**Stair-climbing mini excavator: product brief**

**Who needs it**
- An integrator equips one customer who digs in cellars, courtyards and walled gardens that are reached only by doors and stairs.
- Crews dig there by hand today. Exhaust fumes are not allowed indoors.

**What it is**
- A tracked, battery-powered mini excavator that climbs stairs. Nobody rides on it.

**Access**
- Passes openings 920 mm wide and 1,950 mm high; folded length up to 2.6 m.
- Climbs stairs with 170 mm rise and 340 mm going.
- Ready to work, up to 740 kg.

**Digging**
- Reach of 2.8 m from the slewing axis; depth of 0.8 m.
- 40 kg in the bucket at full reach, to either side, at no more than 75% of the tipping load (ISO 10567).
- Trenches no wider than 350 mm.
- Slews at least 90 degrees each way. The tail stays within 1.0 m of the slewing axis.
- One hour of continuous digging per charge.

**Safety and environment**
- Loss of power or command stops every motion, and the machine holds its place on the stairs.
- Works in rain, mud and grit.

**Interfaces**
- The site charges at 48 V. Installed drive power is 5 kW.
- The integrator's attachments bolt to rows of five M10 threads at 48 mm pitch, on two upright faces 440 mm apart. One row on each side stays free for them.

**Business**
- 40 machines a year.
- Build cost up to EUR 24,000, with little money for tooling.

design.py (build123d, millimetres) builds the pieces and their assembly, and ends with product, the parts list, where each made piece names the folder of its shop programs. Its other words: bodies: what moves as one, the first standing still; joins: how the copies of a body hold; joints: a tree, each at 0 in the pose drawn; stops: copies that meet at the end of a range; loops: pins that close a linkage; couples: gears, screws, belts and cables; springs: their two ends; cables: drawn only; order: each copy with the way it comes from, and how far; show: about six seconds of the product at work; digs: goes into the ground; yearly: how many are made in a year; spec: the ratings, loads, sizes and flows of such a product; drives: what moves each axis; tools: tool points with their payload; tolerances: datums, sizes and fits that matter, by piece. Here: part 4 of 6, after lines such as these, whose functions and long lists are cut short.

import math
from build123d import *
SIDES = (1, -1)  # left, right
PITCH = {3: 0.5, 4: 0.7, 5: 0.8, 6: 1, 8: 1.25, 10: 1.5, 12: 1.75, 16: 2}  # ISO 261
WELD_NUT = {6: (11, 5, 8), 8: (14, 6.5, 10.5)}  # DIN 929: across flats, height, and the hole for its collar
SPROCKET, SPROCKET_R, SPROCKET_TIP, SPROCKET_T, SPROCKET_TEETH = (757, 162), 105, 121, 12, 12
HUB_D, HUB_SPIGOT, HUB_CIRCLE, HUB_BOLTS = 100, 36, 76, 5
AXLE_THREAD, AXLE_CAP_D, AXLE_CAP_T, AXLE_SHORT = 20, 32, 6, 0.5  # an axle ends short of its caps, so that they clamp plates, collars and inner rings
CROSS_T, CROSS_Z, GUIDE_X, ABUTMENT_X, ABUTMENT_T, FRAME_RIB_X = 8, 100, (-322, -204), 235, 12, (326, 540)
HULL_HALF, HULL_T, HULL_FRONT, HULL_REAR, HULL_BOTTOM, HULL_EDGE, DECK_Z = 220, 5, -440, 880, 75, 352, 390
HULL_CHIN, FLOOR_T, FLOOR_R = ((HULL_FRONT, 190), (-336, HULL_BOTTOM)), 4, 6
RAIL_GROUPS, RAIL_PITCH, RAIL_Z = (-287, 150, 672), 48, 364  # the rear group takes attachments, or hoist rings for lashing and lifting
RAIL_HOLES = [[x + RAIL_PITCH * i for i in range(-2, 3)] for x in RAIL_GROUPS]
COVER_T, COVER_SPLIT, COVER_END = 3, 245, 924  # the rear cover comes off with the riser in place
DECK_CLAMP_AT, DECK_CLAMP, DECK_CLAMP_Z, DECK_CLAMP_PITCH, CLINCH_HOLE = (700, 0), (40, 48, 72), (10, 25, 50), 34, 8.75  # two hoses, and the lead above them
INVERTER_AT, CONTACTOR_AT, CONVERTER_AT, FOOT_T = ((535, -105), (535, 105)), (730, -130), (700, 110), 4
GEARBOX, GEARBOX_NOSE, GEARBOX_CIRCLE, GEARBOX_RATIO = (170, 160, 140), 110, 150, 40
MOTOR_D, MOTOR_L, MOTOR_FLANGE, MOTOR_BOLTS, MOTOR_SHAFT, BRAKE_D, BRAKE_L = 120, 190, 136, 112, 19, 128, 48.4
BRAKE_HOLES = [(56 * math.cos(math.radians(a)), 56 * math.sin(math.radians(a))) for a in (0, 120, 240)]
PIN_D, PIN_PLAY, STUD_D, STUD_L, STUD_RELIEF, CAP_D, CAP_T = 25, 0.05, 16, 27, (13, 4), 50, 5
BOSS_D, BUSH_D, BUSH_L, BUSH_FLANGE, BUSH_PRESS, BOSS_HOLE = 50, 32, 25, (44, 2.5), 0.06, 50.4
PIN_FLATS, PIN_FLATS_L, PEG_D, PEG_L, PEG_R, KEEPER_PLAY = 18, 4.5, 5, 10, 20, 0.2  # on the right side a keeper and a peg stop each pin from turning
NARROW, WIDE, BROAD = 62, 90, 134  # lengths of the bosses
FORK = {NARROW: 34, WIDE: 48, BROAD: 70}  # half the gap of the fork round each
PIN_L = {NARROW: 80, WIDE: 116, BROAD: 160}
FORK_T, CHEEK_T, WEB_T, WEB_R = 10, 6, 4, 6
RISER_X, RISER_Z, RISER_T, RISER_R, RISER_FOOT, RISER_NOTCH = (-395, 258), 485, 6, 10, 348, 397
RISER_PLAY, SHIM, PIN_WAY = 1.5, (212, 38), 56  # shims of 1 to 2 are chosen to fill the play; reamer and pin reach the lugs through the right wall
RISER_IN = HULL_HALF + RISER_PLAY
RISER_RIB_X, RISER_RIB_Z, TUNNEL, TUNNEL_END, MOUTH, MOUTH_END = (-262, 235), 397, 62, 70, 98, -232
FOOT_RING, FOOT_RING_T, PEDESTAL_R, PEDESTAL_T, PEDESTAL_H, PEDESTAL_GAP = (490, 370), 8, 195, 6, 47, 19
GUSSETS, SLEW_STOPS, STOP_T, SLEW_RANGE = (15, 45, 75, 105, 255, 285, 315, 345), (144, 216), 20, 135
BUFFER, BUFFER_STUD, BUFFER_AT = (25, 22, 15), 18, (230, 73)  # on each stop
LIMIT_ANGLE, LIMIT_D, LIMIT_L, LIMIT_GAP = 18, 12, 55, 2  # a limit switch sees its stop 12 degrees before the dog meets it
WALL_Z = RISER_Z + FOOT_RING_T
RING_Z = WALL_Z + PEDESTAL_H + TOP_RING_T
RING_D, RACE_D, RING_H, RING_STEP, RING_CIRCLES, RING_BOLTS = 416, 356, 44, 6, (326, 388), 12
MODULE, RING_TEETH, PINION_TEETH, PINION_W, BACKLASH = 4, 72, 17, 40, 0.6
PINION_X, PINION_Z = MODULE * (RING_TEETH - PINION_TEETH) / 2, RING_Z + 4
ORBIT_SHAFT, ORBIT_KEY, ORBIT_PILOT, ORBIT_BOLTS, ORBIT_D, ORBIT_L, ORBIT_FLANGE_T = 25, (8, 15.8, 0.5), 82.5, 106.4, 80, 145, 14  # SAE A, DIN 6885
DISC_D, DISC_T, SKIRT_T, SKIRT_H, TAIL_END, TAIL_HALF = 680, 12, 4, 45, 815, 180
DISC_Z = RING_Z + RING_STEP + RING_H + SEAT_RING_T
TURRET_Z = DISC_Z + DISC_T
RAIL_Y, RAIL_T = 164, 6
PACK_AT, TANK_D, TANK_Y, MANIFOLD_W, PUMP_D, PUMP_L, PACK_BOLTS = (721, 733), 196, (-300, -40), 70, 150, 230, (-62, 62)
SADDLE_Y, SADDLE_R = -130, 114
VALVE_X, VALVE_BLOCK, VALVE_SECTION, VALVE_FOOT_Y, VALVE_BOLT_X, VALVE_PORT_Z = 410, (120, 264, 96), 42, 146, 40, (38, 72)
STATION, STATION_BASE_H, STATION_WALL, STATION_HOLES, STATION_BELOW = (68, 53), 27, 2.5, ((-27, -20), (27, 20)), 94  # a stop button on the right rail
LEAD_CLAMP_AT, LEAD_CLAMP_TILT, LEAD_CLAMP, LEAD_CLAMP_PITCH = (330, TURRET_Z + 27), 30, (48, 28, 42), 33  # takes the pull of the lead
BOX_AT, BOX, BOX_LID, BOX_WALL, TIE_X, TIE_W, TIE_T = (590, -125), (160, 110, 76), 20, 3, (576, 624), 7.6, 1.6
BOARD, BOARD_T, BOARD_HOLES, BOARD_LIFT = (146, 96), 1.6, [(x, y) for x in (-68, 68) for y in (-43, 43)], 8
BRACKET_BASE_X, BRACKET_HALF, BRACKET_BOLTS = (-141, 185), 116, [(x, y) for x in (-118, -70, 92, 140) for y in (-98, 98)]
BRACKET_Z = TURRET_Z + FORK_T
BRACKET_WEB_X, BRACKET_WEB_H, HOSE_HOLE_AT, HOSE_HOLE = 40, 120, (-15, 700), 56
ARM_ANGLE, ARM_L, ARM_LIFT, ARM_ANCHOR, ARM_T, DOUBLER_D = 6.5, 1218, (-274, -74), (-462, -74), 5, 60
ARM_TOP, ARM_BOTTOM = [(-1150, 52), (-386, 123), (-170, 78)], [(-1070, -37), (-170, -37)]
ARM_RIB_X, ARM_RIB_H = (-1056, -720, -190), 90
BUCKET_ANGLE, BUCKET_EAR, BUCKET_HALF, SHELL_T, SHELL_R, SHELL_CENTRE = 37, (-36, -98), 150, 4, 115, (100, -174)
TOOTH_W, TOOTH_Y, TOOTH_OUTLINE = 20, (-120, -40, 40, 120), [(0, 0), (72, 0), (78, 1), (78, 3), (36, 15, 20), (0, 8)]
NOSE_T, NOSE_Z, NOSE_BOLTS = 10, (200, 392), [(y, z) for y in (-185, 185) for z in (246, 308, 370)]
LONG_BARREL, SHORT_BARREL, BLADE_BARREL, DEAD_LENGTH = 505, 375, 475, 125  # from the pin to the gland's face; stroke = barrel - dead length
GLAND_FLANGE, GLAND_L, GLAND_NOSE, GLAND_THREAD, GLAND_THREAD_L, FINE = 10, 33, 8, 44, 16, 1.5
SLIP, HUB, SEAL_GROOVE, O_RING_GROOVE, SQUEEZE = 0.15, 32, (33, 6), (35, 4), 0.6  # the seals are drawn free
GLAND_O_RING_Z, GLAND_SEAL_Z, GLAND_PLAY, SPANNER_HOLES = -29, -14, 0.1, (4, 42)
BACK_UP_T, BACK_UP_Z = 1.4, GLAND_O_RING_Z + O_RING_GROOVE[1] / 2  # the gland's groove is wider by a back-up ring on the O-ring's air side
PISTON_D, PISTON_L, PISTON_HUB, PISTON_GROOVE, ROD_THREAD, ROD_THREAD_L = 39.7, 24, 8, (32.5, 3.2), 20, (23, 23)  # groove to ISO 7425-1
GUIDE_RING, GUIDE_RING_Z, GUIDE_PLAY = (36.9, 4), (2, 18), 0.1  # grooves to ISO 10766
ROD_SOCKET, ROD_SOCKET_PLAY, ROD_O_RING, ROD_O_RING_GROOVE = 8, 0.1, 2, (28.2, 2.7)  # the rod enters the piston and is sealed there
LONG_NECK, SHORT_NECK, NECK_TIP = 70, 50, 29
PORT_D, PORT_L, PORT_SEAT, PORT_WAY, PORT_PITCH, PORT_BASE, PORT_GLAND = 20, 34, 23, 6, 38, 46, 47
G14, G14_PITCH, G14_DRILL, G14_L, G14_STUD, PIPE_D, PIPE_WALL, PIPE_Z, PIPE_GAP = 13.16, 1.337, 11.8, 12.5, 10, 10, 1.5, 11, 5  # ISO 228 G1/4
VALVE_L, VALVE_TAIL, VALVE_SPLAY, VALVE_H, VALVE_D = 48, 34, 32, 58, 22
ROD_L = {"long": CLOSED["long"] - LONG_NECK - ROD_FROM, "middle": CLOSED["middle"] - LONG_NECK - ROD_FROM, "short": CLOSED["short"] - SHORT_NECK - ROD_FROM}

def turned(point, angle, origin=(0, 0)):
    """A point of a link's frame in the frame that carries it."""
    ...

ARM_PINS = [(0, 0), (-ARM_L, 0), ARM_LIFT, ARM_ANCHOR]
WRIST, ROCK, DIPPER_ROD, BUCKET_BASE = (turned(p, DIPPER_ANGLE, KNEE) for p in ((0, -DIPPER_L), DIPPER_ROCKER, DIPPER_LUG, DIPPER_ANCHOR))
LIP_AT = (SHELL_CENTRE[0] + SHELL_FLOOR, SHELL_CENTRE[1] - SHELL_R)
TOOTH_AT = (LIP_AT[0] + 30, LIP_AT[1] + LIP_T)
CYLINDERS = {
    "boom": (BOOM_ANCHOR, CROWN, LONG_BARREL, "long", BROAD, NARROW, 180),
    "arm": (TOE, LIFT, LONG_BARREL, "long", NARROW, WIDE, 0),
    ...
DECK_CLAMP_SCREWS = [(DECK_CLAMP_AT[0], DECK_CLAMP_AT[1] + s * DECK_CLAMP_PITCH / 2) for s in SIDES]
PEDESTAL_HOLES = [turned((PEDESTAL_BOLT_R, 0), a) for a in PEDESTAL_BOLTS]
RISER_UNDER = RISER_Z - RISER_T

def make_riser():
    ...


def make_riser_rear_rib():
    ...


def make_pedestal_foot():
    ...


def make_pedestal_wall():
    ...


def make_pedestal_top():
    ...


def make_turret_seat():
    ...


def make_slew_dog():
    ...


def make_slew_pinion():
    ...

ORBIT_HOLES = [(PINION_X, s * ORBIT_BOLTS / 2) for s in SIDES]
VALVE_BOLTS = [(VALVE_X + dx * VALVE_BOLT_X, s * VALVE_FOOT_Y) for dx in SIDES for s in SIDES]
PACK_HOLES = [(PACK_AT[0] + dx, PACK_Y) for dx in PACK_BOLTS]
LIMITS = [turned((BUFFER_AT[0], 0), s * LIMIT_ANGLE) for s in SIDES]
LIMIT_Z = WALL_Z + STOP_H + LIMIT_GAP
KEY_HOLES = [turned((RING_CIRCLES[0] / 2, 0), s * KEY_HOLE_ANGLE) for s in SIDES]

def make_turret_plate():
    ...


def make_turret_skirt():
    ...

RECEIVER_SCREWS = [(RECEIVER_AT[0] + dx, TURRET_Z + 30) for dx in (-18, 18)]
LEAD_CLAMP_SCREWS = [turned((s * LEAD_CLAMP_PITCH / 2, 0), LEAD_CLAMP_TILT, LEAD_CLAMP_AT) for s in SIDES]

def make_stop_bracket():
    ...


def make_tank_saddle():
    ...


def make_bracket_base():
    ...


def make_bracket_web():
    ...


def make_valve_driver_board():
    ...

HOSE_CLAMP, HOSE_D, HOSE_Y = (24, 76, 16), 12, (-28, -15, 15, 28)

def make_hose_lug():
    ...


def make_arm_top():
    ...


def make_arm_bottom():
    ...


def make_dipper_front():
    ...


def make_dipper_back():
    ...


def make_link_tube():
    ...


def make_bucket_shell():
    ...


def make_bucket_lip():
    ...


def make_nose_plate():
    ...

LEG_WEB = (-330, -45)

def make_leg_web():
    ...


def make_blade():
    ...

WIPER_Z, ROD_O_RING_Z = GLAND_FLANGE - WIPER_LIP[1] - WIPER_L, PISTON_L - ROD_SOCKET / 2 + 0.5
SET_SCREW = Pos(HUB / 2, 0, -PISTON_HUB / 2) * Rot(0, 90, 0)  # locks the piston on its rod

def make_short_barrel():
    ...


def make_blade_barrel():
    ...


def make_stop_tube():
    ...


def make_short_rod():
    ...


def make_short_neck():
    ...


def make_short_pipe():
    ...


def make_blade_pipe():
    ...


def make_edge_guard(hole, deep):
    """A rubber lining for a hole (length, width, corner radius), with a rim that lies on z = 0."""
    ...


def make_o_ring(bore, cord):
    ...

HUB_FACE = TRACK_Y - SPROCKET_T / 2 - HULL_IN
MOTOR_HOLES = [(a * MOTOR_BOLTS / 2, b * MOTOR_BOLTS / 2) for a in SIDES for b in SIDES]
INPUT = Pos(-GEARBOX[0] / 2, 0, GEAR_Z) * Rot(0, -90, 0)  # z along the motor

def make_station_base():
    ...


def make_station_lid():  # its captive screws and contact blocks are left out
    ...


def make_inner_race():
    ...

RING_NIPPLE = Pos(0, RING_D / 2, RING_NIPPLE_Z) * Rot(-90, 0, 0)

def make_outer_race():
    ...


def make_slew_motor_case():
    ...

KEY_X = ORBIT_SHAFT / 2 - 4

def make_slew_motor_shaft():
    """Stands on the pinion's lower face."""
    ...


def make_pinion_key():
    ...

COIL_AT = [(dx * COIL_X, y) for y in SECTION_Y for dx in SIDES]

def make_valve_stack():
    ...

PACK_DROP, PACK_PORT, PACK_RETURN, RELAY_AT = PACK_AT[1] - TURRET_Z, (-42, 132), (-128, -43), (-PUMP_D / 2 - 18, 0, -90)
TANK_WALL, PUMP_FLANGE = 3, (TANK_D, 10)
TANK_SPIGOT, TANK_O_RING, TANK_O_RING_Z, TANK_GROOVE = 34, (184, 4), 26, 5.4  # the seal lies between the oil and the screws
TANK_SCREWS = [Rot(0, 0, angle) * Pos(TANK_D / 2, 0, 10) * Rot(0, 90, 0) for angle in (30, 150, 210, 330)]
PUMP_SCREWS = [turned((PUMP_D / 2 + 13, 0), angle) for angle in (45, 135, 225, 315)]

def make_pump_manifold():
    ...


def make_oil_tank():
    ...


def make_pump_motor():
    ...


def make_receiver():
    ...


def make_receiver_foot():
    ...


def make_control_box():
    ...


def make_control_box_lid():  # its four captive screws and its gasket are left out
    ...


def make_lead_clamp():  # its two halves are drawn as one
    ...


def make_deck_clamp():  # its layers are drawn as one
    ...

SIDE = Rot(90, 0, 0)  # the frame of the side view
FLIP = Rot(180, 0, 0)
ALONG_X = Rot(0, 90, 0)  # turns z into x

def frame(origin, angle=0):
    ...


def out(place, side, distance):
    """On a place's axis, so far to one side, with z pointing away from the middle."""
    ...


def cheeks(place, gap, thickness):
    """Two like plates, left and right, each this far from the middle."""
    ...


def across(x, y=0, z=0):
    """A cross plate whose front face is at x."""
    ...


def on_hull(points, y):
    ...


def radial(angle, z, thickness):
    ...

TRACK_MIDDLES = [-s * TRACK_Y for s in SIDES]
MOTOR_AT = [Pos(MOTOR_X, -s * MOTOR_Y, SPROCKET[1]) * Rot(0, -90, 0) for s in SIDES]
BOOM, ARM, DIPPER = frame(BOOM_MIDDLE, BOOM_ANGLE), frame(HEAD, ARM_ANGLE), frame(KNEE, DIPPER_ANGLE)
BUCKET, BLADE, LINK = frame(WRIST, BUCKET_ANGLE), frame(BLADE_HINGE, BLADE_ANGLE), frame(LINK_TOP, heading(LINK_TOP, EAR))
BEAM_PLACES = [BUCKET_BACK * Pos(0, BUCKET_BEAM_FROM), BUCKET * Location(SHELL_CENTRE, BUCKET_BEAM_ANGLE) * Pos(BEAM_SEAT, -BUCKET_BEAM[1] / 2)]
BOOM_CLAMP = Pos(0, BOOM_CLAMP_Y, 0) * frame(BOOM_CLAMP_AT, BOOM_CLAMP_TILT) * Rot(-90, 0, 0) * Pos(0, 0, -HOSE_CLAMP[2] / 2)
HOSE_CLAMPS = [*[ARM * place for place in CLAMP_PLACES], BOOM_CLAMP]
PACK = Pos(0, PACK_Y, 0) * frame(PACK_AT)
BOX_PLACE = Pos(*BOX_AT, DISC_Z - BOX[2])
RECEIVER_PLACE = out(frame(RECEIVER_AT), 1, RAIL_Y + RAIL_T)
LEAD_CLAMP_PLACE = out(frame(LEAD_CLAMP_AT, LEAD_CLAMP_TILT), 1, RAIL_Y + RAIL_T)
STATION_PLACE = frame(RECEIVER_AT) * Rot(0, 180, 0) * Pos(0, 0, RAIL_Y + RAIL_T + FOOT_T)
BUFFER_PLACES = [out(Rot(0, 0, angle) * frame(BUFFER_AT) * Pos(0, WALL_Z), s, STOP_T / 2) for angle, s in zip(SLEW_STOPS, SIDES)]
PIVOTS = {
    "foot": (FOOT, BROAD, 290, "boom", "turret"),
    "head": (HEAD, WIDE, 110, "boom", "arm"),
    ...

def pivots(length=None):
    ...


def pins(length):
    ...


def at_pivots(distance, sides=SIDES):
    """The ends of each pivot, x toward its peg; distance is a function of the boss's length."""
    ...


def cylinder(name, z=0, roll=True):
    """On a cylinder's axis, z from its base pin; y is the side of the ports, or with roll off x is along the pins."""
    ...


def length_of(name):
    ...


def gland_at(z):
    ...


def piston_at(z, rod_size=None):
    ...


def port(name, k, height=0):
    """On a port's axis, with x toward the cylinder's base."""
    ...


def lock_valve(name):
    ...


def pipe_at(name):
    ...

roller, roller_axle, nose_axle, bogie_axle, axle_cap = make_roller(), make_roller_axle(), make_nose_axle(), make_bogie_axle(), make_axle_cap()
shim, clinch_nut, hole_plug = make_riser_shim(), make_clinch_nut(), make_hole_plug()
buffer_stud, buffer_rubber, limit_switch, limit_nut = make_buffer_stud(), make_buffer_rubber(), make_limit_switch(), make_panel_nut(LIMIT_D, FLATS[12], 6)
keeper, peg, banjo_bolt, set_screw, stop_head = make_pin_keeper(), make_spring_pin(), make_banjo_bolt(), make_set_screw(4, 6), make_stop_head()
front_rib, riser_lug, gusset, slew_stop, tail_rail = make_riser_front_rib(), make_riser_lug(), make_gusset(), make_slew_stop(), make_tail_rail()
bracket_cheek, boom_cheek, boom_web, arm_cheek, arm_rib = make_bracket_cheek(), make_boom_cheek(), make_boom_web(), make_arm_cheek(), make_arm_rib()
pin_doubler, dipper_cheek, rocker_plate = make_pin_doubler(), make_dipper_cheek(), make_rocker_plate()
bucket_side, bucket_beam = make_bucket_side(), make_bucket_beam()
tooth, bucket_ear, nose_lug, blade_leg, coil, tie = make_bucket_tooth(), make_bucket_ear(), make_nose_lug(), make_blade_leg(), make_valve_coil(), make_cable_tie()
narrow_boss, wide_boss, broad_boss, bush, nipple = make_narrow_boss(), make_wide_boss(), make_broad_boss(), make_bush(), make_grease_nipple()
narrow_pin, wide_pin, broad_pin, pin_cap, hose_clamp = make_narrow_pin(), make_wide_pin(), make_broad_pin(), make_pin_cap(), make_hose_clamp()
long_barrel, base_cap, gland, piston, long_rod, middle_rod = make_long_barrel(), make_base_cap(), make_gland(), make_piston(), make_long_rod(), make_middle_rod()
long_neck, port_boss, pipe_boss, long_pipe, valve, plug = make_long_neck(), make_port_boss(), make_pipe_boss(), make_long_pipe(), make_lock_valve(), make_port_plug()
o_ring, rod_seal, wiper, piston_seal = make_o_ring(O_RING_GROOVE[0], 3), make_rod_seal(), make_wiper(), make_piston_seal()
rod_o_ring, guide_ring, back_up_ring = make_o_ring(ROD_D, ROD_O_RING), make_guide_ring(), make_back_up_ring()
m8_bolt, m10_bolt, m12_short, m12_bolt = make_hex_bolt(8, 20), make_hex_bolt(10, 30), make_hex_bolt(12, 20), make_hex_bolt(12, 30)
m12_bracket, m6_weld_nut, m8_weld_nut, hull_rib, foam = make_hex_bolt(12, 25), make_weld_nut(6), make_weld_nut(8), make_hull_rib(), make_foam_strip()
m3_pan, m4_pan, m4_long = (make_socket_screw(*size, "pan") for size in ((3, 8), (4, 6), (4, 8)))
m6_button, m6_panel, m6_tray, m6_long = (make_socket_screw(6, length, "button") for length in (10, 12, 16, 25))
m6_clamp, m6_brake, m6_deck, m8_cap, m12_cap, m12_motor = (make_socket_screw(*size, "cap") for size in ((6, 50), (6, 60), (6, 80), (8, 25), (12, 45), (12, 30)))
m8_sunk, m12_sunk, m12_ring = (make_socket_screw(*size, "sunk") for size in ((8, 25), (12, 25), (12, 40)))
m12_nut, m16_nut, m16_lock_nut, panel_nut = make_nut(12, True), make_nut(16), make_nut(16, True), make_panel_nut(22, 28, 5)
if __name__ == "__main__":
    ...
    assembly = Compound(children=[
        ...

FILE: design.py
        *[Pos(*p, DECK_Z) * FLIP * clinch_nut for p in DECK_CLAMP_SCREWS],  # Clinch nut
        Pos(*DECK_CLAMP_AT, DECK_Z + COVER_T) * make_deck_clamp(),  # Deck clamp-1
        *[Pos(*p, DECK_Z + COVER_T + DECK_CLAMP[2]) * m6_deck for p in DECK_CLAMP_SCREWS],  # Deck clamp screw, nylon patch
        across(HULL_FRONT - NOSE_T) * make_nose_plate(),  # Nose plate-1
        *[place * nose_lug for place in cheeks(SIDE, FORK[BROAD], FORK_T)],  # Nose lug
        *[Pos(HULL_FRONT - NOSE_T, *p) * ALONG_X * FLIP * m12_bolt for p in NOSE_BOLTS],  # Nose bolt
        *[Pos(HULL_FRONT + FLOOR_T, *p) * ALONG_X * m12_nut for p in NOSE_BOLTS],  # Nose nut
        Location() * make_riser(),  # Riser-1
        *[place * front_rib for place in (across(RISER_RIB_X[0]), Rot(0, 0, 180) * across(-RISER_RIB_X[0] - CROSS_T))],  # Riser front rib
        across(RISER_RIB_X[1]) * make_riser_rear_rib(),  # Riser rear rib-1
        *[place * riser_lug for place in cheeks(SIDE, FORK[NARROW], CHEEK_T)],  # Riser lug
        *[place * shim for x in RAIL_GROUPS[:2] for place in cheeks(frame((x, RAIL_Z)), HULL_HALF, RISER_PLAY)],  # Riser shim
        *[place * m10_bolt for place in on_hull([(x, RAIL_Z) for group in RAIL_HOLES[:2] for x in group], RISER_IN + RISER_T)],  # Riser bolt
        Pos(0, 0, RISER_Z) * make_pedestal_foot(),  # Pedestal foot-1
        Pos(0, 0, WALL_Z) * make_pedestal_wall(),  # Pedestal wall-1
        Pos(0, 0, WALL_Z + PEDESTAL_H) * make_pedestal_top(),  # Pedestal top-1
        *[radial(angle, WALL_Z, CROSS_T) * gusset for angle in GUSSETS],  # Gusset
        *[radial(angle, WALL_Z, STOP_T) * slew_stop for angle in SLEW_STOPS],  # Slew stop
        *[place * buffer_stud for place in BUFFER_PLACES],  # Buffer stud
        *[place * buffer_rubber for place in BUFFER_PLACES],  # Buffer rubber
        *[Pos(*p, WALL_Z) * m12_bolt for p in PEDESTAL_HOLES],  # Pedestal bolt
        *[Pos(*p, RISER_UNDER) * FLIP * m12_nut for p in PEDESTAL_HOLES],  # Pedestal nut
        Pos(0, 0, RING_Z) * make_inner_race(),  # Slew ring inner-1
        Pos(0, 0, RING_Z + RING_STEP) * make_outer_race(),  # Slew ring outer-1
        *[place * m12_cap for place in Pos(0, 0, RING_Z + RING_H - 13) * PolarLocations(RING_CIRCLES[0] / 2, RING_BOLTS, 15).locations],  # Inner ring screw
        *[place * m12_ring for place in Pos(0, 0, TURRET_Z) * PolarLocations(RING_CIRCLES[1] / 2, RING_BOLTS, 15).locations],  # Outer ring screw
        Pos(0, 0, DISC_Z) * make_turret_plate(),  # Turret plate-1
        Pos(0, 0, DISC_Z) * FLIP * make_turret_seat(),  # Turret seat-1
        *[Pos(*p, TURRET_Z) * hole_plug for p in KEY_HOLES],  # Hole plug
        *[Pos(*p, LIMIT_Z) * limit_switch for p in LIMITS],  # Slew limit switch
        *[place * limit_nut for p in LIMITS for place in (Pos(*p, TURRET_Z), Pos(*p, DISC_Z) * FLIP)],  # Limit nut, thread lock
        Pos(0, 0, DISC_Z - SKIRT_H) * make_turret_skirt(),  # Turret skirt-1
        radial(0, DISC_Z, STOP_T) * make_slew_dog(),  # Slew dog-1
        *[place * tail_rail for place in cheeks(frame((0, TURRET_Z)), RAIL_Y, RAIL_T)],  # Tail rail
        Pos(0, SADDLE_Y, 0) * frame(PACK_AT) * make_tank_saddle(),  # Tank saddle-1
        Pos(PINION_X, 0, TURRET_Z) * make_slew_motor_case(),  # Slew motor case-1
        Pos(PINION_X, 0, PINION_Z) * make_slew_motor_shaft(),  # Slew motor shaft-1
        Pos(PINION_X + KEY_X, 0, PINION_Z + PINION_W / 2) * make_pinion_key(),  # Pinion key-1
        Pos(PINION_X, 0, PINION_Z) * make_slew_pinion(),  # Slew pinion-1
        Pos(PINION_X, 0, PINION_Z) * FLIP * axle_cap,  # Axle cap-61
        Pos(PINION_X, 0, PINION_Z - AXLE_CAP_T) * FLIP * m8_sunk,  # Axle screw-61
        *[Pos(*p, TURRET_Z + ORBIT_FLANGE_T) * m12_motor for p in ORBIT_HOLES],  # Slew motor screw
        Pos(0, 0, TURRET_Z) * make_bracket_base(),  # Bracket base-1
        *[place * bracket_cheek for place in cheeks(SIDE, FORK[BROAD], FORK_T)],  # Bracket cheek
        out(frame(HOSE_HOLE_AT), 1, FORK[BROAD] + FORK_T) * make_edge_guard((HOSE_HOLE, HOSE_HOLE, HOSE_HOLE / 2), FORK_T + 1),  # Hose grommet-1
        across(BRACKET_WEB_X, 0, BRACKET_Z) * make_bracket_web(),  # Bracket web-1
        *[Pos(*p, BRACKET_Z) * m12_bracket for p in BRACKET_BOLTS],  # Bracket bolt
        Pos(VALVE_X, 0, TURRET_Z) * make_valve_stack(),  # Valve stack-1
        *[Pos(VALVE_X + x, y, TURRET_Z + VALVE_BLOCK[2]) * coil for x, y in COIL_AT],  # Valve coil
        *[Pos(*p, TURRET_Z + 10) * m8_bolt for p in VALVE_BOLTS],  # Valve bolt
        PACK * make_pump_manifold(),  # Pump manifold-1
        PACK * Pos(0, 0, MANIFOLD_W / 2 + TANK_O_RING_Z) * make_o_ring(*TANK_O_RING),  # Tank O-ring-1
        PACK * Pos(0, 0, MANIFOLD_W / 2) * make_oil_tank(),  # Oil tank-1
        PACK * Pos(0, 0, -MANIFOLD_W / 2) * make_pump_motor(),  # Pump motor-1
        *[PACK * Pos(0, 0, MANIFOLD_W / 2) * place * m6_button for place in TANK_SCREWS],  # Tank screw, thread lock
        *[PACK * Pos(*p, -MANIFOLD_W / 2 - PUMP_FLANGE[1]) * FLIP * m8_bolt for p in PUMP_SCREWS],  # Pump motor bolt
        *[Pos(*p, DISC_Z) * FLIP * m12_bolt for p in PACK_HOLES],  # Pack bolt
        RECEIVER_PLACE * make_receiver_foot(),  # Receiver foot-1
        RECEIVER_PLACE * Pos(0, 0, FOOT_T) * make_receiver(),  # Radio receiver-1
        *[out(frame(p), 1, RAIL_Y + RAIL_T + FOOT_T) * m6_button for p in RECEIVER_SCREWS],  # Receiver screw, nylon patch
        STATION_PLACE * Pos(0, 0, -FOOT_T) * make_stop_bracket(),  # Stop bracket-1
        *[out(frame(p), -1, RAIL_Y + RAIL_T + FOOT_T) * m6_button for p in RECEIVER_SCREWS],  # Stop bracket screw, nylon patch
        STATION_PLACE * make_station_base(),  # Stop station base-1
        STATION_PLACE * Pos(0, 0, STATION_BASE_H) * make_station_lid(),  # Stop station lid-1
        STATION_PLACE * Pos(0, 0, STATION[1] + 11) * stop_head,  # Stop station head-1
        *[STATION_PLACE * Pos(*p, STATION_WALL) * m4_long for p in STATION_HOLES],  # Stop station screw, nylon patch
        LEAD_CLAMP_PLACE * make_lead_clamp(),  # Lead clamp-1
        *[out(frame(p), 1, RAIL_Y + RAIL_T + LEAD_CLAMP[2]) * m6_clamp for p in LEAD_CLAMP_SCREWS],  # Lead clamp screw, nylon patch
        BOX_PLACE * make_control_box(),  # Control box-1
        BOX_PLACE * Pos(0, 0, BOX[2] - BOX_LID) * make_control_box_lid(),  # Control box lid-1
        BOX_PLACE * Pos(0, 0, BOX_WALL + BOARD_LIFT) * make_valve_driver_board(),  # Valve driver board-1
        *[BOX_PLACE * Pos(*p, BOX_WALL + BOARD_LIFT + BOARD_T) * m3_pan for p in BOARD_HOLES],  # Board screw
        *[Pos(x, 0, 0) * tie for x in TIE_X],  # Cable tie
        *[place * boom_cheek for place in cheeks(BOOM, FORK[NARROW], CHEEK_T)],  # Boom cheek
        *[BOOM * Rot(0, 0, turn) * boom_web for turn in (0, 180)],  # Boom web
        BOOM_CLAMP * Pos(0, 0, -CROSS_T) * make_hose_lug(),  # Hose lug-1
        *[place * arm_cheek for place in cheeks(ARM, FORK[WIDE], ARM_T)],  # Arm cheek
        ARM * make_arm_top(),  # Arm top-1
        ARM * Pos(*ARM_BOTTOM[0]) * Rot(-90, 0, 0) * make_arm_bottom(),  # Arm bottom-1
        *[ARM * Pos(x, ARM_BOTTOM[0][1] + WEB_T) * ALONG_X * arm_rib for x in ARM_RIB_X],  # Arm rib
        *[out(ARM * Pos(*p), s, FORK[WIDE] + ARM_T) * pin_doubler for s in SIDES for p in ARM_PINS],  # Pin doubler
        *[place * hose_clamp for place in HOSE_CLAMPS],  # Hose clamp
        *[place * Pos(0, 0, HOSE_CLAMP[2]) * m6_long for place in HOSE_CLAMPS],  # Hose clamp screw
        *[place * dipper_cheek for place in cheeks(DIPPER, FORK[NARROW], CHEEK_T)],  # Dipper cheek
        DIPPER * make_dipper_front(),  # Dipper front-1
        DIPPER * make_dipper_back(),  # Dipper back-1
        *[place * rocker_plate for place in cheeks(frame(ROCK), FORK[WIDE], FORK_T)],  # Rocker plate
        LINK * make_link_tube(),  # Link tube-1
        BUCKET * make_bucket_shell(),  # Bucket shell-1
        *[place * bucket_side for place in cheeks(BUCKET, BUCKET_HALF - CHEEK_T, CHEEK_T)],  # Bucket side
        *[place * Rot(-90, 0, 0) * bucket_beam for place in BEAM_PLACES],  # Bucket beam
        BUCKET * Pos(*LIP_AT) * Rot(-90, 0, 0) * make_bucket_lip(),  # Bucket lip-1
        *[BUCKET * Pos(*TOOTH_AT, y - TOOTH_W / 2) * tooth for y in TOOTH_Y],  # Bucket tooth
        *[place * bucket_ear for place in cheeks(BUCKET, FORK[WIDE], FORK_T)],  # Bucket ear
        *[place * blade_leg for place in cheeks(BLADE, FORK[WIDE], FORK_T)],  # Blade leg
        BLADE * Pos(LEG_WEB[0], -20) * Rot(-90, 0, 0) * make_leg_web(),  # Leg web-1
        BLADE * make_blade(),  # Blade-1
        *[place * narrow_boss for place in pivots(NARROW)],  # Narrow boss
        *[place * wide_boss for place in pivots(WIDE)],  # Wide boss
        *[place * broad_boss for place in pivots(BROAD)],  # Broad boss
        *[place * ALONG_X * Pos(0, 0, BOSS_D / 2) * nipple for place in pivots()],  # Grease nipple
        Pos(0, 0, RING_Z + RING_STEP) * RING_NIPPLE * nipple,  # Grease nipple-19
        *[place * bush for place in at_pivots(lambda length: length / 2)],  # Bush
        *[place * narrow_pin for place in pins(NARROW)],  # Narrow pin
        *[place * wide_pin for place in pins(WIDE)],  # Wide pin
        *[place * broad_pin for place in pins(BROAD)],  # Broad pin
        *[place * pin_cap for place in at_pivots(lambda length: PIN_L[length] / 2, SIDES[:1])],  # Pin cap
        *[place * keeper for place in at_pivots(lambda length: PIN_L[length] / 2, SIDES[1:])],  # Pin keeper
        *[place * Pos(PEG_R, 0) * peg for place in at_pivots(lambda length: PIN_L[length] / 2, SIDES[1:])],  # Keeper peg
        *[place * m16_lock_nut for place in at_pivots(lambda length: PIN_L[length] / 2 + CAP_T)],  # Pin nut
        *[cylinder(name) * long_barrel for name in ("boom", "arm", "dipper")],  # Long barrel
        cylinder("bucket") * make_short_barrel(),  # Short barrel-1
        cylinder("blade") * make_blade_barrel(),  # Blade barrel-1
        *[cylinder(name, roll=False) * base_cap for name in CYLINDERS],  # Base cap
        *[port(name, 0) * port_boss for name in CYLINDERS],  # Port boss
        *[port(name, k) * Rot(0, 0, 180 * ((k == 2) != (name == "blade"))) * pipe_boss for name in CYLINDERS for k in (1, 2)],  # Pipe boss
        *[pipe_at(name) * long_pipe for name in ("boom", "arm", "dipper")],  # Long pipe
        pipe_at("blade") * make_blade_pipe(),  # Blade pipe-1
        pipe_at("bucket") * make_short_pipe(),  # Short pipe-1
        *[lock_valve(name) * valve for name in CYLINDERS],  # Lock valve
        *[port(name, k, PORT_L + VALVE_H) * banjo_bolt for name in CYLINDERS for k in (0, 1)],  # Banjo bolt
        *[port(name, 2, PORT_L) * plug for name in CYLINDERS],  # Port plug
        *[place * gland for place in gland_at(0)],  # Gland
        *[place * o_ring for place in gland_at(GLAND_O_RING_Z)],  # Gland O-ring
        *[place * back_up_ring for place in gland_at(BACK_UP_Z)],  # Back-up ring
        *[place * FLIP * rod_seal for place in gland_at(GLAND_SEAL_Z + SEAL_GROOVE[1] - 0.5)],  # Rod seal
        *[place * wiper for place in gland_at(WIPER_Z)],  # Wiper
        *[place * piston for place in piston_at(0)],  # Piston
        *[place * piston_seal for place in piston_at(PISTON_L / 2)],  # Piston seal
        *[place * Pos(0, 0, z) * guide_ring for place in piston_at(0) for z in GUIDE_RING_Z],  # Guide ring
        *[place * rod_o_ring for place in piston_at(ROD_O_RING_Z)],  # Piston O-ring
        *[place * SET_SCREW * set_screw for place in piston_at(0)],  # Piston set screw
        piston_at(PISTON_L)[0] * make_stop_tube(),  # Stop tube-1
        *[place * long_rod for place in piston_at(PISTON_L - ROD_SOCKET, "long")],  # Long rod
        *[place * middle_rod for place in piston_at(PISTON_L - ROD_SOCKET, "middle")],  # Middle rod
        piston_at(PISTON_L - ROD_SOCKET, "short")[0] * make_short_rod(),  # Short rod-1
        *[cylinder(name, length_of(name), False) * FLIP * long_neck for name in CYLINDERS if name != "bucket"],  # Long neck
        cylinder("bucket", length_of("bucket"), False) * FLIP * make_short_neck(),  # Short neck-1
    ])


# The product

YELLOW, BLACK, GREY, ZINC = "#f5d90a paint", "black paint", "grey paint", "zinc steel"
S355, S235, C45, CRMO, WEAR = "structural steel S355", "mild steel S235", "steel C45", "alloy steel 42CrMo4", "wear steel 450 HB"
STAINLESS, SHEET_ALU, BAR_ALU, BEARING_STEEL = "stainless steel 304", "aluminium 5052-H32", "aluminium 6061-T6", "bearing steel 100Cr6"
MADE = {
    (S355, YELLOW): ["Hull side", "Hull floor", "Hull rib", "Bulkhead", "Battery rail", "Nut bar", "Tray lug", "Inner frame plate", "Outer frame plate", "Nose doubler",
                     "Frame lid", "Slide guide", "Abutment", "Frame rib", "Mount pad", "Nose plate", "Nose lug", "Riser", "Riser front rib", "Riser rear rib", "Riser lug",
                     "Turret plate", "Turret seat", "Turret skirt", "Slew dog", "Tail rail", "Tank saddle", "Boom cheek", "Boom web", "Arm cheek", "Arm top", "Arm bottom",
                     "Arm rib", "Pin doubler", "Dipper cheek", "Dipper front", "Dipper back", "Rocker plate", "Link tube", "Bucket shell", "Bucket side",
                     "Bucket beam", "Bucket ear", "Blade leg", "Leg web", "Blade", "Narrow boss", "Wide boss", "Broad boss", "Long barrel", "Short barrel", "Blade barrel",
                     "Base cap", "Port boss", "Pipe boss", "Long neck", "Short neck", "Hose lug"],
    (S235, YELLOW): ["Long pipe", "Short pipe", "Blade pipe"],
    (S355, BLACK): ["Drive plate", "Idler slide", "Slide end", "Pedestal foot", "Pedestal wall", "Pedestal top", "Gusset", "Slew stop", "Bracket base",
                    "Bracket cheek", "Bracket web"],
    (S355, GREY): ["Side plate"],
    (WEAR, GREY): ["Bogie strip"],
    (S235, ZINC): ["Battery clamp", "Axle cap", "Pin cap", "Idler spacer", "Spring seat", "Stop bracket"],
    (S355, ZINC): ["Pin keeper"],
    (S235, S235): ["Stop tube", "Distance tube"],
    (C45, ZINC): ["Roller axle", "Nose axle", "Bogie axle", "Idler axle"],
    (C45, YELLOW): ["Sprocket"],
    (C45, "blackened steel"): ["Roller"],
    (CRMO, "blackened steel"): ["Slew pinion"],
    (CRMO, ZINC): ["Narrow pin", "Wide pin", "Broad pin"],
    (WEAR, YELLOW): ["Bucket lip", "Bucket tooth"],
    ("hardened shaft steel", "chrome"): ["Long rod", "Middle rod", "Short rod"],
    ("cast iron", YELLOW): ["Gland"],
    ("cast iron", "cast iron"): ["Piston"],
    ("phosphor bronze", "phosphor bronze"): ["Bush"],
    ("spring steel", "blackened steel"): ["Recoil spring"],
    (STAINLESS, STAINLESS): ["Louvre plate", "Rear panel", "Riser shim", "Roller collar", "Bogie collar"],
    (SHEET_ALU, SHEET_ALU): ["Front cover", "Rear cover", "Electrics tray"],
    (BAR_ALU, BAR_ALU): ["Idler wheel", "Idler cap"],
    ("FR4", "green plastic"): ["Valve driver board"],
}
STANDARD = {
    "ISO4017 M8x20": ["Drive plate bolt, thread lock", "Clamp bolt, thread lock", "Valve bolt", "Pump motor bolt"],
    "ISO4017 M10x30": ["Riser bolt"], "ISO4017 M12x20": ["Frame bolt, thread lock"], "ISO4017 M12x25": ["Bracket bolt"],
    "ISO4017 M12x30": ["Gearbox bolt", "Nose bolt", "Pedestal bolt", "Pack bolt"],
    "ISO7045 M3x8": ["Board screw"], "ISO7045 M4x6": ["Side plate screw, thread lock", "Louvre screw, thread lock"], "ISO7045 M4x8": ["Stop station screw, nylon patch"],
    "ISO7380 M6x10": ["Cover screw, thread lock", "Receiver screw, nylon patch", "Stop bracket screw, nylon patch", "Tank screw, thread lock"],
    "ISO7380 M6x12": ["Unit screw, thread lock", "Panel screw, thread lock"], "ISO7380 M6x16": ["Tray screw, thread lock"], "ISO7380 M6x25": ["Hose clamp screw"],
    "ISO4762 M6x50": ["Lead clamp screw, nylon patch"], "ISO4762 M6x60": ["Brake screw"], "ISO4762 M6x80": ["Deck clamp screw, nylon patch"], "ISO4762 M8x25": ["Motor screw"],
    "ISO4762 M12x30": ["Slew motor screw"], "ISO4762 M12x45": ["Inner ring screw"],
    "ISO10642 M8x25": ["Axle screw", "Idler screw"], "ISO10642 M12x25": ["Sprocket screw"], "ISO10642 M12x40": ["Outer ring screw"],
    "ISO7040 M12": ["Nose nut", "Pedestal nut"], "ISO7040 M16": ["Pin nut", "Rod head nut"], "ISO4032 M16": ["Tension nut"], "ROD M16x450": ["Tension rod"],
    "ISO4026 M4x6": ["Piston set screw"], "ISO4035 M12x1": ["Limit nut, thread lock"], "CLINCH M6": ["Clinch nut"],
    "ORING 35x3": ["Gland O-ring"], "ORING 184x4": ["Tank O-ring"],
}


def thread(d, start, end, male=False, pitch=None):
    return {"male": male, "d": d, "pitch": pitch or PITCH[d], "from": list(start), "to": list(end)}


def tapped(d, points, z, depth):
    return [thread(d, (x, y, z), (x, y, z - depth)) for x, y in points]


def circle(diameter, count, start):
    return [turned((diameter / 2, 0), start + 360 * k / count) for k in range(count)]


def barrel_thread(deep, d=22):
    return [thread(d, (0, 0, 0), (0, 0, -deep), True, FINE)]


def unit(name, material, finish, grams, threads=None):
    return {"bought": name, "material": material, "finish": finish, "grams": grams} | ({"threads": threads} if threads else {})


GEARBOX_NAME = "right-angle gearbox 40:1, 450 N m, bevel and planetary, with wheel hub on tapered roller bearings"
MOTOR_NAME = "brushless motor 48 V 1500 W 3000 rpm with Hall sensors, thermistor and a steel shield for a brake"
BRAKE_NAME = "spring-applied electromagnetic brake 16 N m, 24 V 30 W, bore 19, 128 x 48.4, with a latching hand release"
RING_NAME = "four-point ball slewing ring bearing 416 mm, sealed, internal gear module 4, 72 teeth"
ORBIT_NAME = "orbital hydraulic motor 200 cm3, SAE A flange, 25 mm keyed shaft, with spring-applied disc brake 400 N m and cross-port relief valves 70 bar"
VALVE_NAME = "hydraulic valve bank 250 bar, with inlet compensator, six proportional 4/3 spool sections 6 l/min with a relief valve on each work port"
STOP_NAME = "emergency stop mushroom switch for a 22 mm hole, latching, two NC contacts 60 V 3 A"
RADIO_NAME = "radio remote control receiver 24 V, CAN, with two stop contacts"
STATION_NAME = "emergency stop station 68 x 68, 40 mm head, 2 NC, with cable gland"
LEAD_NAME = "keyed bayonet connector IP67 for an M32 hole and 18 mm cable, 2 x 80 A and 8 x 10 A"
BUFFER_NAME = "polyurethane buffer with stud 25 x 15, 90 Shore A, M6 x 18"
ROLLER_BEARING_NAME, IDLER_BEARING_NAME = "sealed ball bearing 6004-2RS, 20 x 42 x 12", "sealed ball bearing 6205-2RS, 25 x 52 x 15"
G14_PLUG = [thread(G14, (0, 0, 0), (0, 0, -G14_STUD), True, G14_PITCH)]
BOUGHT = {
    "Gearbox case": unit(GEARBOX_NAME, "aluminium A356", BLACK, 8500, tapped(12, circle(GEARBOX_CIRCLE, 4, 45), 0, 22) + [
        thread(8, (INPUT * Pos(*p)).position, (INPUT * Pos(*p, -16)).position) for p in MOTOR_HOLES]),
    "Gearbox output": unit(GEARBOX_NAME, CRMO, ZINC, 5000, tapped(12, circle(HUB_CIRCLE, HUB_BOLTS, 90), HUB_FACE, 16)),
    "Gearbox input": unit(GEARBOX_NAME, CRMO, "blackened steel", 500),
    "Motor stator": unit(MOTOR_NAME, "aluminium A356", BLACK, 7500, tapped(6, BRAKE_HOLES, MOTOR_L, 15)),
    "Motor rotor": unit(MOTOR_NAME, C45, C45, 3500),
    "Brake body": unit(BRAKE_NAME, S235, ZINC, 2550),
    "Brake disc": unit(BRAKE_NAME, BAR_ALU, "dark grey plastic", 255),
    "Track": unit("endless rubber track 180 x 60 x 52, steel cords", "rubber NR", "black rubber", 21000),
    "Roller bearing inner": unit(ROLLER_BEARING_NAME, BEARING_STEEL, BEARING_STEEL, 22),
    "Roller bearing outer": unit(ROLLER_BEARING_NAME, BEARING_STEEL, BEARING_STEEL, 47),
    "Idler bearing inner": unit(IDLER_BEARING_NAME, BEARING_STEEL, BEARING_STEEL, 43),
    "Idler bearing outer": unit(IDLER_BEARING_NAME, BEARING_STEEL, BEARING_STEEL, 85),
    "Roller seal": unit("rotary shaft seal 25 x 42 x 7, type AS with dust lip, NBR", "rubber NBR", "black rubber", 13),
    "Keeper peg": unit("slotted spring pin ISO 8752 5 x 10, heavy duty", "spring steel", "blackened steel", 0.9),
    "Battery": unit("lithium iron phosphate battery 12.8 V 100 Ah, BCI group 31, for four in series, with built-in protection 100 A, 200 A for 5 s",
                    "ABS", "dark grey plastic", 12000),
    "Traction inverter": unit("brushless motor controller 48 V 100 A peak, CAN, with brake output", BAR_ALU, "black plastic", 1300),
    "Main contactor": unit("main contactor 48 V 200 A, 48 V coil, with mirror contact", "PA6", "black plastic", 650),
    "Main fuse": unit("ANL fuse 175 A 80 V in its holder", "PA6", "black plastic", 150),
    "Turret fuse": unit("ANL fuse 70 A 80 V in its holder", "PA6", "black plastic", 150),
    "Control fuse box": unit("fuse box 58 V with one feed and two blade fuses, 10 A and 30 A", "PA6", "black plastic", 120),
    "Foam strip": unit("self-adhesive EPDM foam strip 25 x 10", "foam", "black rubber", 25),
    "Battery pad": unit("self-adhesive EPDM foam strip 40 x 6.4", "foam", "black rubber", 12),
    "Rail pad": unit("self-adhesive EPDM foam strip 20 x 4", "foam", "black rubber", 8),
    "Tray edge guard": unit("rubber edge trim for 8 mm plate, cut to length", "rubber EPDM", "black rubber", 8),
    "Hose grommet": unit("rubber sleeve grommet for a 56 mm hole", "rubber EPDM", "black rubber", 5),
    "Small weld nut": unit("hexagon weld nut DIN 929 M6", S235, YELLOW, 3, [thread(6, (0, 0, 0), (0, 0, WELD_NUT[6][1]))]),
    "Large weld nut": unit("hexagon weld nut DIN 929 M8", S235, YELLOW, 6, [thread(8, (0, 0, 0), (0, 0, WELD_NUT[8][1]))]),
    "Converter": unit("DC-DC converter 48 V to 24 V 240 W, fused", BAR_ALU, BAR_ALU, 700),
    "Safety relay": unit("safety relay 24 V, two channels with short-circuit detection and feedback loop, three NO contacts 60 V 6 A", "PA6", "yellow plastic", 200),
    "Precharge module": unit("precharge module 48 V, 47 ohm 25 W, which closes a contactor at 90% of the supply", BAR_ALU, "black plastic", 120),
    "Stop station base": unit(STATION_NAME, "ABS", "grey plastic", 45),
    "Stop station lid": unit(STATION_NAME, "ABS", "yellow plastic", 80),
    "Stop station head": unit(STATION_NAME, "PA6", "red plastic", 15),
    "Emergency stop body": unit(STOP_NAME, "PA6", "black plastic", 40, barrel_thread(12)),
    "Emergency stop head": unit(STOP_NAME, "PA6", "red plastic", 15),
    "Key switch": unit("key switch 22 mm, 2 positions, 60 V 10 A", "PA6", "black plastic", 70, barrel_thread(12)),
    "Display": unit("battery gauge and hour meter display 48 V, 22 mm stem", "PC", "black plastic", 60, barrel_thread(12)),
    "Flashing light": unit("flashing LED lamp 48 V 1 W, 22 mm stem", "PC", "orange plastic", 25, barrel_thread(12)),
    "Charging socket": unit("charging socket 48 V 25 A, 22 mm, with cap", "PA6", "black plastic", 60, barrel_thread(12)),
    "Battery isolator": unit("battery isolator switch 48 V 250 A, 22 mm stem", "PA6", "black plastic", 250, barrel_thread(12)),

    "Lead socket": unit(LEAD_NAME, "PA6", "black plastic", 70, barrel_thread(14, 32)),
    "Lead plug": unit(LEAD_NAME, "PA6", "black plastic", 60),
    "Socket nut": unit("lock nut M32 x 1.5", "PA6", "black plastic", 5.5, [thread(32, (0, 0, 0), (0, 0, 7), pitch=FINE)]),
    "Panel nut": unit("panel nut M22 x 1.5", "PA6", "black plastic", 2, [thread(22, (0, 0, 0), (0, 0, 5), pitch=FINE)]),
    "Slew ring inner": unit(RING_NAME, CRMO, BLACK, 11000),
    "Slew ring outer": unit(RING_NAME, CRMO, BLACK, 11900, tapped(12, circle(RING_CIRCLES[1], RING_BOLTS, 15), RING_H, 24) + [
        thread(6, RING_NIPPLE.position, (RING_NIPPLE * Pos(0, 0, -8)).position)]),
    "Buffer stud": unit(BUFFER_NAME, S235, ZINC, 8.3, [thread(6, (0, 0, 0), (0, 0, -BUFFER_STUD), True)]),
    "Buffer rubber": unit(BUFFER_NAME, "TPU", "black rubber", 7),
    "Slew limit switch": unit("inductive proximity sensor M12 x 1, 24 V, PNP, NC, range 4 mm, with lead", STAINLESS, STAINLESS, 30,
                              [thread(LIMIT_D, (0, 0, 0), (0, 0, LIMIT_L), True, 1)]),
    "Hole plug": unit("rubber blanking plug for a 25 mm hole in 12 mm plate", "rubber EPDM", "black rubber", 4.5),
    "Slew motor case": unit(ORBIT_NAME, "cast iron", BLACK, 7800),
    "Slew motor shaft": unit(ORBIT_NAME, CRMO, C45, 1400, [thread(8, (0, 0, 0.5), (0, 0, 20))]),
    "Pinion key": unit("parallel key DIN 6885 A 8 x 7 x 32", C45, C45, 13),
    "Valve stack": unit(VALVE_NAME, BAR_ALU, ZINC, 10000, tapped(16, COIL_AT, VALVE_BLOCK[2], 20)),
    "Valve coil": unit("screw-in proportional valve solenoid 24 V 22 W with its core tube and plug", "PA6", "#27407f plastic", 330, [thread(16, (0, 0, 0), (0, 0, -16), True)]),
    "Pump manifold": unit("hydraulic power pack manifold with gear pump 2 cm3, relief valve 200 bar, check valve and filters", BAR_ALU, BAR_ALU, 6500, [
        *[thread(12, (x, -PACK_DROP, 0), (x, 22 - PACK_DROP, 0)) for x in PACK_BOLTS], *tapped(8, PUMP_SCREWS, -MANIFOLD_W / 2, -14),
        *[thread(6, *[(Pos(0, 0, MANIFOLD_W / 2) * place * Pos(0, 0, -z)).position for z in (TANK_WALL, 14)]) for place in TANK_SCREWS]]),
    "Oil tank": unit("hydraulic power pack tank 6 l with filler and breather, filled with HLP 32", S235, BLACK, 9000),
    "Pump motor": unit("DC pump motor 48 V 2000 W 2800 rpm with start relay and thermal switch", S235, BLACK, 14500),
    "Radio receiver": unit(RADIO_NAME, "ABS", "#2f6fc0 plastic", 200),
    "Receiver foot": unit(RADIO_NAME, "ABS", "dark grey plastic", 60),
    "Control box": unit("enclosure base 160 x 110, IP65, with four cable glands", "ABS", "#dfe3e8 plastic", 190,
                        tapped(3, BOARD_HOLES, BOX_WALL + BOARD_LIFT, BOARD_LIFT)),
    "Control box lid": unit("enclosure lid 160 x 110, IP65, with gasket", "ABS", "#dfe3e8 plastic", 80),
    "Cable tie": unit("cable tie 7.6 x 550", "PA6", "black plastic", 6) | {"flexible": True},
    "Hose clamp": unit("hose clamp block for four 12 mm hoses", "PP", "black plastic", 22),
    "Lead clamp": unit("cable clamp block for 18 mm cable", "PP", "black plastic", 35),
    "Deck clamp": unit("stacked clamp block for two 12 mm hoses and an 18 mm cable", "PP", "black plastic", 90),
    "Grease nipple": unit("straight grease nipple M6", S235, ZINC, 3.1, [thread(6, (0, 0, 0), (0, 0, -5.5), True)]),
    "Lock valve": unit("dual cross-piloted hydraulic load-holding valve, 250 bar, banjo mounted at 38 mm centres, with two hose tails", S235, ZINC, 320),
    "Banjo bolt": unit("banjo bolt G1/4 x 68 with two bonded seals", S235, ZINC, 60, [thread(G14, (0, 0, -VALVE_H), (0, 0, -VALVE_H - G14_STUD), True, G14_PITCH)]),
    "Guide ring": unit("split piston guide ring 40 x 36.9 x 4, bronze-filled PTFE", "PTFE", "brown plastic", 2) | {"flexible": True},
    "Port plug": unit("screw plug DIN 908 G1/4 with bonded seal", S235, ZINC, 19, G14_PLUG),
    "Rod seal": unit("polyurethane u-cup rod seal 25 x 33 x 5, 400 bar", "TPU", "blue plastic", 1.8),
    "Wiper": unit("hydraulic rod wiper 25 x 33 x 5, polyurethane", "TPU", "black rubber", 2),
    "Piston seal": unit("hydraulic piston seal 40 for a groove of 32.5 x 3.2, double-acting, polyurethane-faced, 250 bar", "TPU", "black rubber", 2),
    "Piston O-ring": unit("O-ring 25 x 2, NBR 90 Shore A", "rubber NBR", "black rubber", 0.3),
    "Back-up ring": unit("scarf-cut PTFE back-up ring 35 x 40 x 1.4", "PTFE", "white plastic", 0.9) | {"flexible": True},
}


def pin_threads(length):
    half = PIN_L[length] / 2
    return [thread(STUD_D, (0, 0, s * (half + STUD_RELIEF[1] + PIN_FLATS_L * (s < 0))), (0, 0, s * (half + STUD_L)), True) for s in SIDES]


def rod_threads(size):
    return [thread(ROD_THREAD, (0, 0, z + s * 3), (0, 0, z + s * long), True, FINE) for z, s, long in zip((0, ROD_L[size]), (-1, 1), ROD_THREAD_L)]


def mouth_thread(length):
    return [thread(GLAND_THREAD, (0, 0, length - GLAND_FLANGE), (0, 0, length - GLAND_FLANGE - GLAND_THREAD_L), pitch=FINE)]


PLANNED_THREADS = {
    "Narrow pin": pin_threads(NARROW), "Wide pin": pin_threads(WIDE), "Broad pin": pin_threads(BROAD),
    "Long rod": rod_threads("long"), "Middle rod": rod_threads("middle"), "Short rod": rod_threads("short"),
    "Long barrel": mouth_thread(LONG_BARREL), "Blade barrel": mouth_thread(BLADE_BARREL), "Short barrel": mouth_thread(SHORT_BARREL),
    "Gland": [thread(GLAND_THREAD, (0, 0, -3), (0, 0, 1 - GLAND_THREAD_L), True, FINE)],
    "Piston": [thread(ROD_THREAD, (0, 0, PISTON_L - ROD_SOCKET), (0, 0, -PISTON_HUB), pitch=FINE),
               thread(4, SET_SCREW.position, (ROD_THREAD / 2, 0, -PISTON_HUB / 2))],
    "Long neck": [thread(ROD_THREAD, (0, 0, LONG_NECK), (0, 0, BOSS_D / 2), pitch=FINE)],
    "Short neck": [thread(ROD_THREAD, (0, 0, SHORT_NECK), (0, 0, BOSS_D / 2), pitch=FINE)],
}
# Every screw in metal that has no lock nut or nylon patch is set with thread lock; so are both ends of each piston rod.
pieces = {name: {"folder": name.lower().replace(" ", "_"), "material": material, "finish": finish} for (material, finish), names in MADE.items() for name in names}
pieces |= {name: {"bought": size} | ({"finish": ZINC} if size.startswith("ISO") else {}) for size, names in STANDARD.items() for name in names} | BOUGHT
for piece_name, planned in PLANNED_THREADS.items():
    pieces[piece_name]["threads"] = planned

LEFT, RIGHT, ABOVE, BELOW, FRONT, REAR = [0, -1, 0], [0, 1, 0], [0, 0, 1], [0, 0, -1], [-1, 0, 0], [1, 0, 0]
HANDS = ((1, "left", LEFT, RIGHT), (2, "right", RIGHT, LEFT))  # number, name, outward, inward
bodies, joins, joints, stops, loops, couples, springs, order = {"carrier": []}, [], [], [], [], [], [], []


def share(name, count, number=1):
    """The copies of a piece that belong to one of several like units, each of which has so many."""
    return [f"{name}-{count * (number - 1) + k + 1}" for k in range(count)]


def put(copies, way=None, travel=100):
    return {"put": [copies] if isinstance(copies, str) else copies} | ({"from": way, "travel": travel} if way else {})


def put_along(copies, *moves):
    return put(copies) | {"path": [list(move) for move in moves]}


def aside(name, steps, way, travel):
    """Built on the bench, then put in as one."""
    return [{"group": name, "steps": steps}, put("@" + name, way, travel)]


def both_sides(name, count, travel):
    return [put(share(name, count, number), outward, travel) for number, _, outward, _ in HANDS]


def join(copies, others, how):
    joins.extend([a, b, how] for a in copies for b in others)


def weld(copies, others):
    join(copies, others, "weld")


def toward(place, *local):
    """A direction of a place's frame."""
    return [round(c, 6) for c in (place * Pos(*local)).position - place.position]


def spot(point, y=0):
    return [point[0], y, point[1]]


def hinge(name, on, moves, at, axis=LEFT, **more):
    joints.append({"name": name, "type": "hinge", "on": on, "moves": moves, "at": at, "axis": axis} | more)


def pivot_copies(name):
    """The boss, pin, bushes, nipple, cap and keeper, nuts and peg of a pivot."""
    length, number = PIVOTS[name][1], list(PIVOTS).index(name) + 1
    size = {NARROW: "Narrow", WIDE: "Wide", BROAD: "Broad"}[length]
    rank = [other for other, pivot in PIVOTS.items() if pivot[1] == length].index(name) + 1
    caps = [f"Pin cap-{number}", f"Pin keeper-{number}"]
    return f"{size} boss-{rank}", f"{size} pin-{rank}", share("Bush", 2, number), f"Grease nipple-{number}", caps, share("Pin nut", 2, number), f"Keeper peg-{number}"


def boss_of(*names):
    return [pivot_copies(name)[0] for name in names]


def bushed(*names):
    steps = []
    for name in names:
        _, _, bushes, nipple, *_ = pivot_copies(name)
        steps += [put(bushes[0], LEFT, 60), put(bushes[1], RIGHT, 60), put(nipple, toward(frame(PIVOTS[name][0], PIVOTS[name][2]), 1, 0), 12)]
    return steps


def pinned(*names, side=LEFT, further=0):
    steps = []
    for name in names:
        _, shaft, _, _, caps, nuts, peg = pivot_copies(name)
        steps += [put(shaft, side, PIN_L[PIVOTS[name][1]] + STUD_L + 5 + further), put(peg, RIGHT, PEG_L)]
        steps += [put(part[k], way, 32) for part in (caps, nuts) for k, way in enumerate((LEFT, RIGHT))]
    return steps


# Hull and track drives
sides = share("Hull side", 2)
weld(sides, ["Hull floor-1", *share("Bulkhead", 2)])
weld(["Hull floor-1"], share("Bulkhead", 2) + share("Battery rail", 2) + share("Hull rib", 4) + share("Small weld nut", 4))
for n in (1, 2):
    weld([f"Hull side-{n}"], share("Hull rib", 2, n) + share("Large weld nut", 3, n))
    weld([f"Bulkhead-{n}"], share("Large weld nut", 2, n + 3))
    join([f"Battery clamp-{n}"], [f"Foam strip-{n}"], "glue")
    join([f"Battery rail-{n}"], [f"Rail pad-{n}"], "glue")
weld(sides[:1], ["Nut bar-1", "Nut bar-3", "Nut bar-5", "Tray lug-2", "Tray lug-4"])
weld(sides[1:], ["Nut bar-2", "Nut bar-4", "Nut bar-6", "Tray lug-1", "Tray lug-3"])
bulkheads = [step for n in (1, 2) for step in aside(f"bulkhead {n}", [put(f"Bulkhead-{n}"), put(share("Large weld nut", 2, n + 3), BELOW, 240)], ABOVE, 330)]
# Each weldment is bored and coated after its last weld, before anything is pressed or screwed into it; the order leaves that step out
order += [put("Hull floor-1"), *bulkheads, put(share("Battery rail", 2), ABOVE, 330), *both_sides("Hull side", 1, 50),
          put(share("Hull rib", 4), ABOVE, 330), put(share("Tray lug", 4), ABOVE, 150), put(share("Nut bar", 6), ABOVE, 60), put(share("Small weld nut", 4), FRONT, 20),
          *[put(share("Large weld nut", 3, n), inward, 20) for n, _, _, inward in HANDS]]

for n, hand, outward, inward in HANDS:
    y = TRACK_MIDDLES[n - 1]
    bodies[f"{hand} sprocket"] = [f"Gearbox output-{n}", f"Sprocket-{n}", *share("Sprocket screw", HUB_BOLTS, n)]
    bodies[f"{hand} rotor"] = [f"Motor rotor-{n}", f"Gearbox input-{n}", f"Brake disc-{n}"]
    hinge(f"{hand} track", "carrier", f"{hand} sprocket", spot(SPROCKET, y))
    hinge(f"{hand} motor", "carrier", f"{hand} rotor", list(MOTOR_AT[n - 1].position), REAR)
    couples.append({"follows": f"{hand} motor", "drive": f"{hand} track", "ratio": GEARBOX_RATIO, "between": [f"Gearbox input-{n}", f"Gearbox output-{n}"], "unit": True})
    order += [{"group": f"{hand} drive", "steps": [
        put([f"Gearbox {part}-{n}" for part in ("case", "output", "input")]), put([f"Motor stator-{n}", f"Motor rotor-{n}"], FRONT, 40),
        put(share("Motor screw", 4, n), FRONT, 30), put([f"Brake body-{n}", f"Brake disc-{n}"], FRONT, 30), put(share("Brake screw", 3, n), FRONT, 65)]},
        put_along(f"@{hand} drive", [149 * c for c in inward], (0, 0, 330)), put(f"Drive plate-{n}", outward, 120),
        put(share("Gearbox bolt", 4, n) + share("Drive plate bolt, thread lock", 3, n), outward, 40), put(f"Sprocket-{n}", outward, 20),
        put(share("Sprocket screw", HUB_BOLTS, n), outward, 30)]
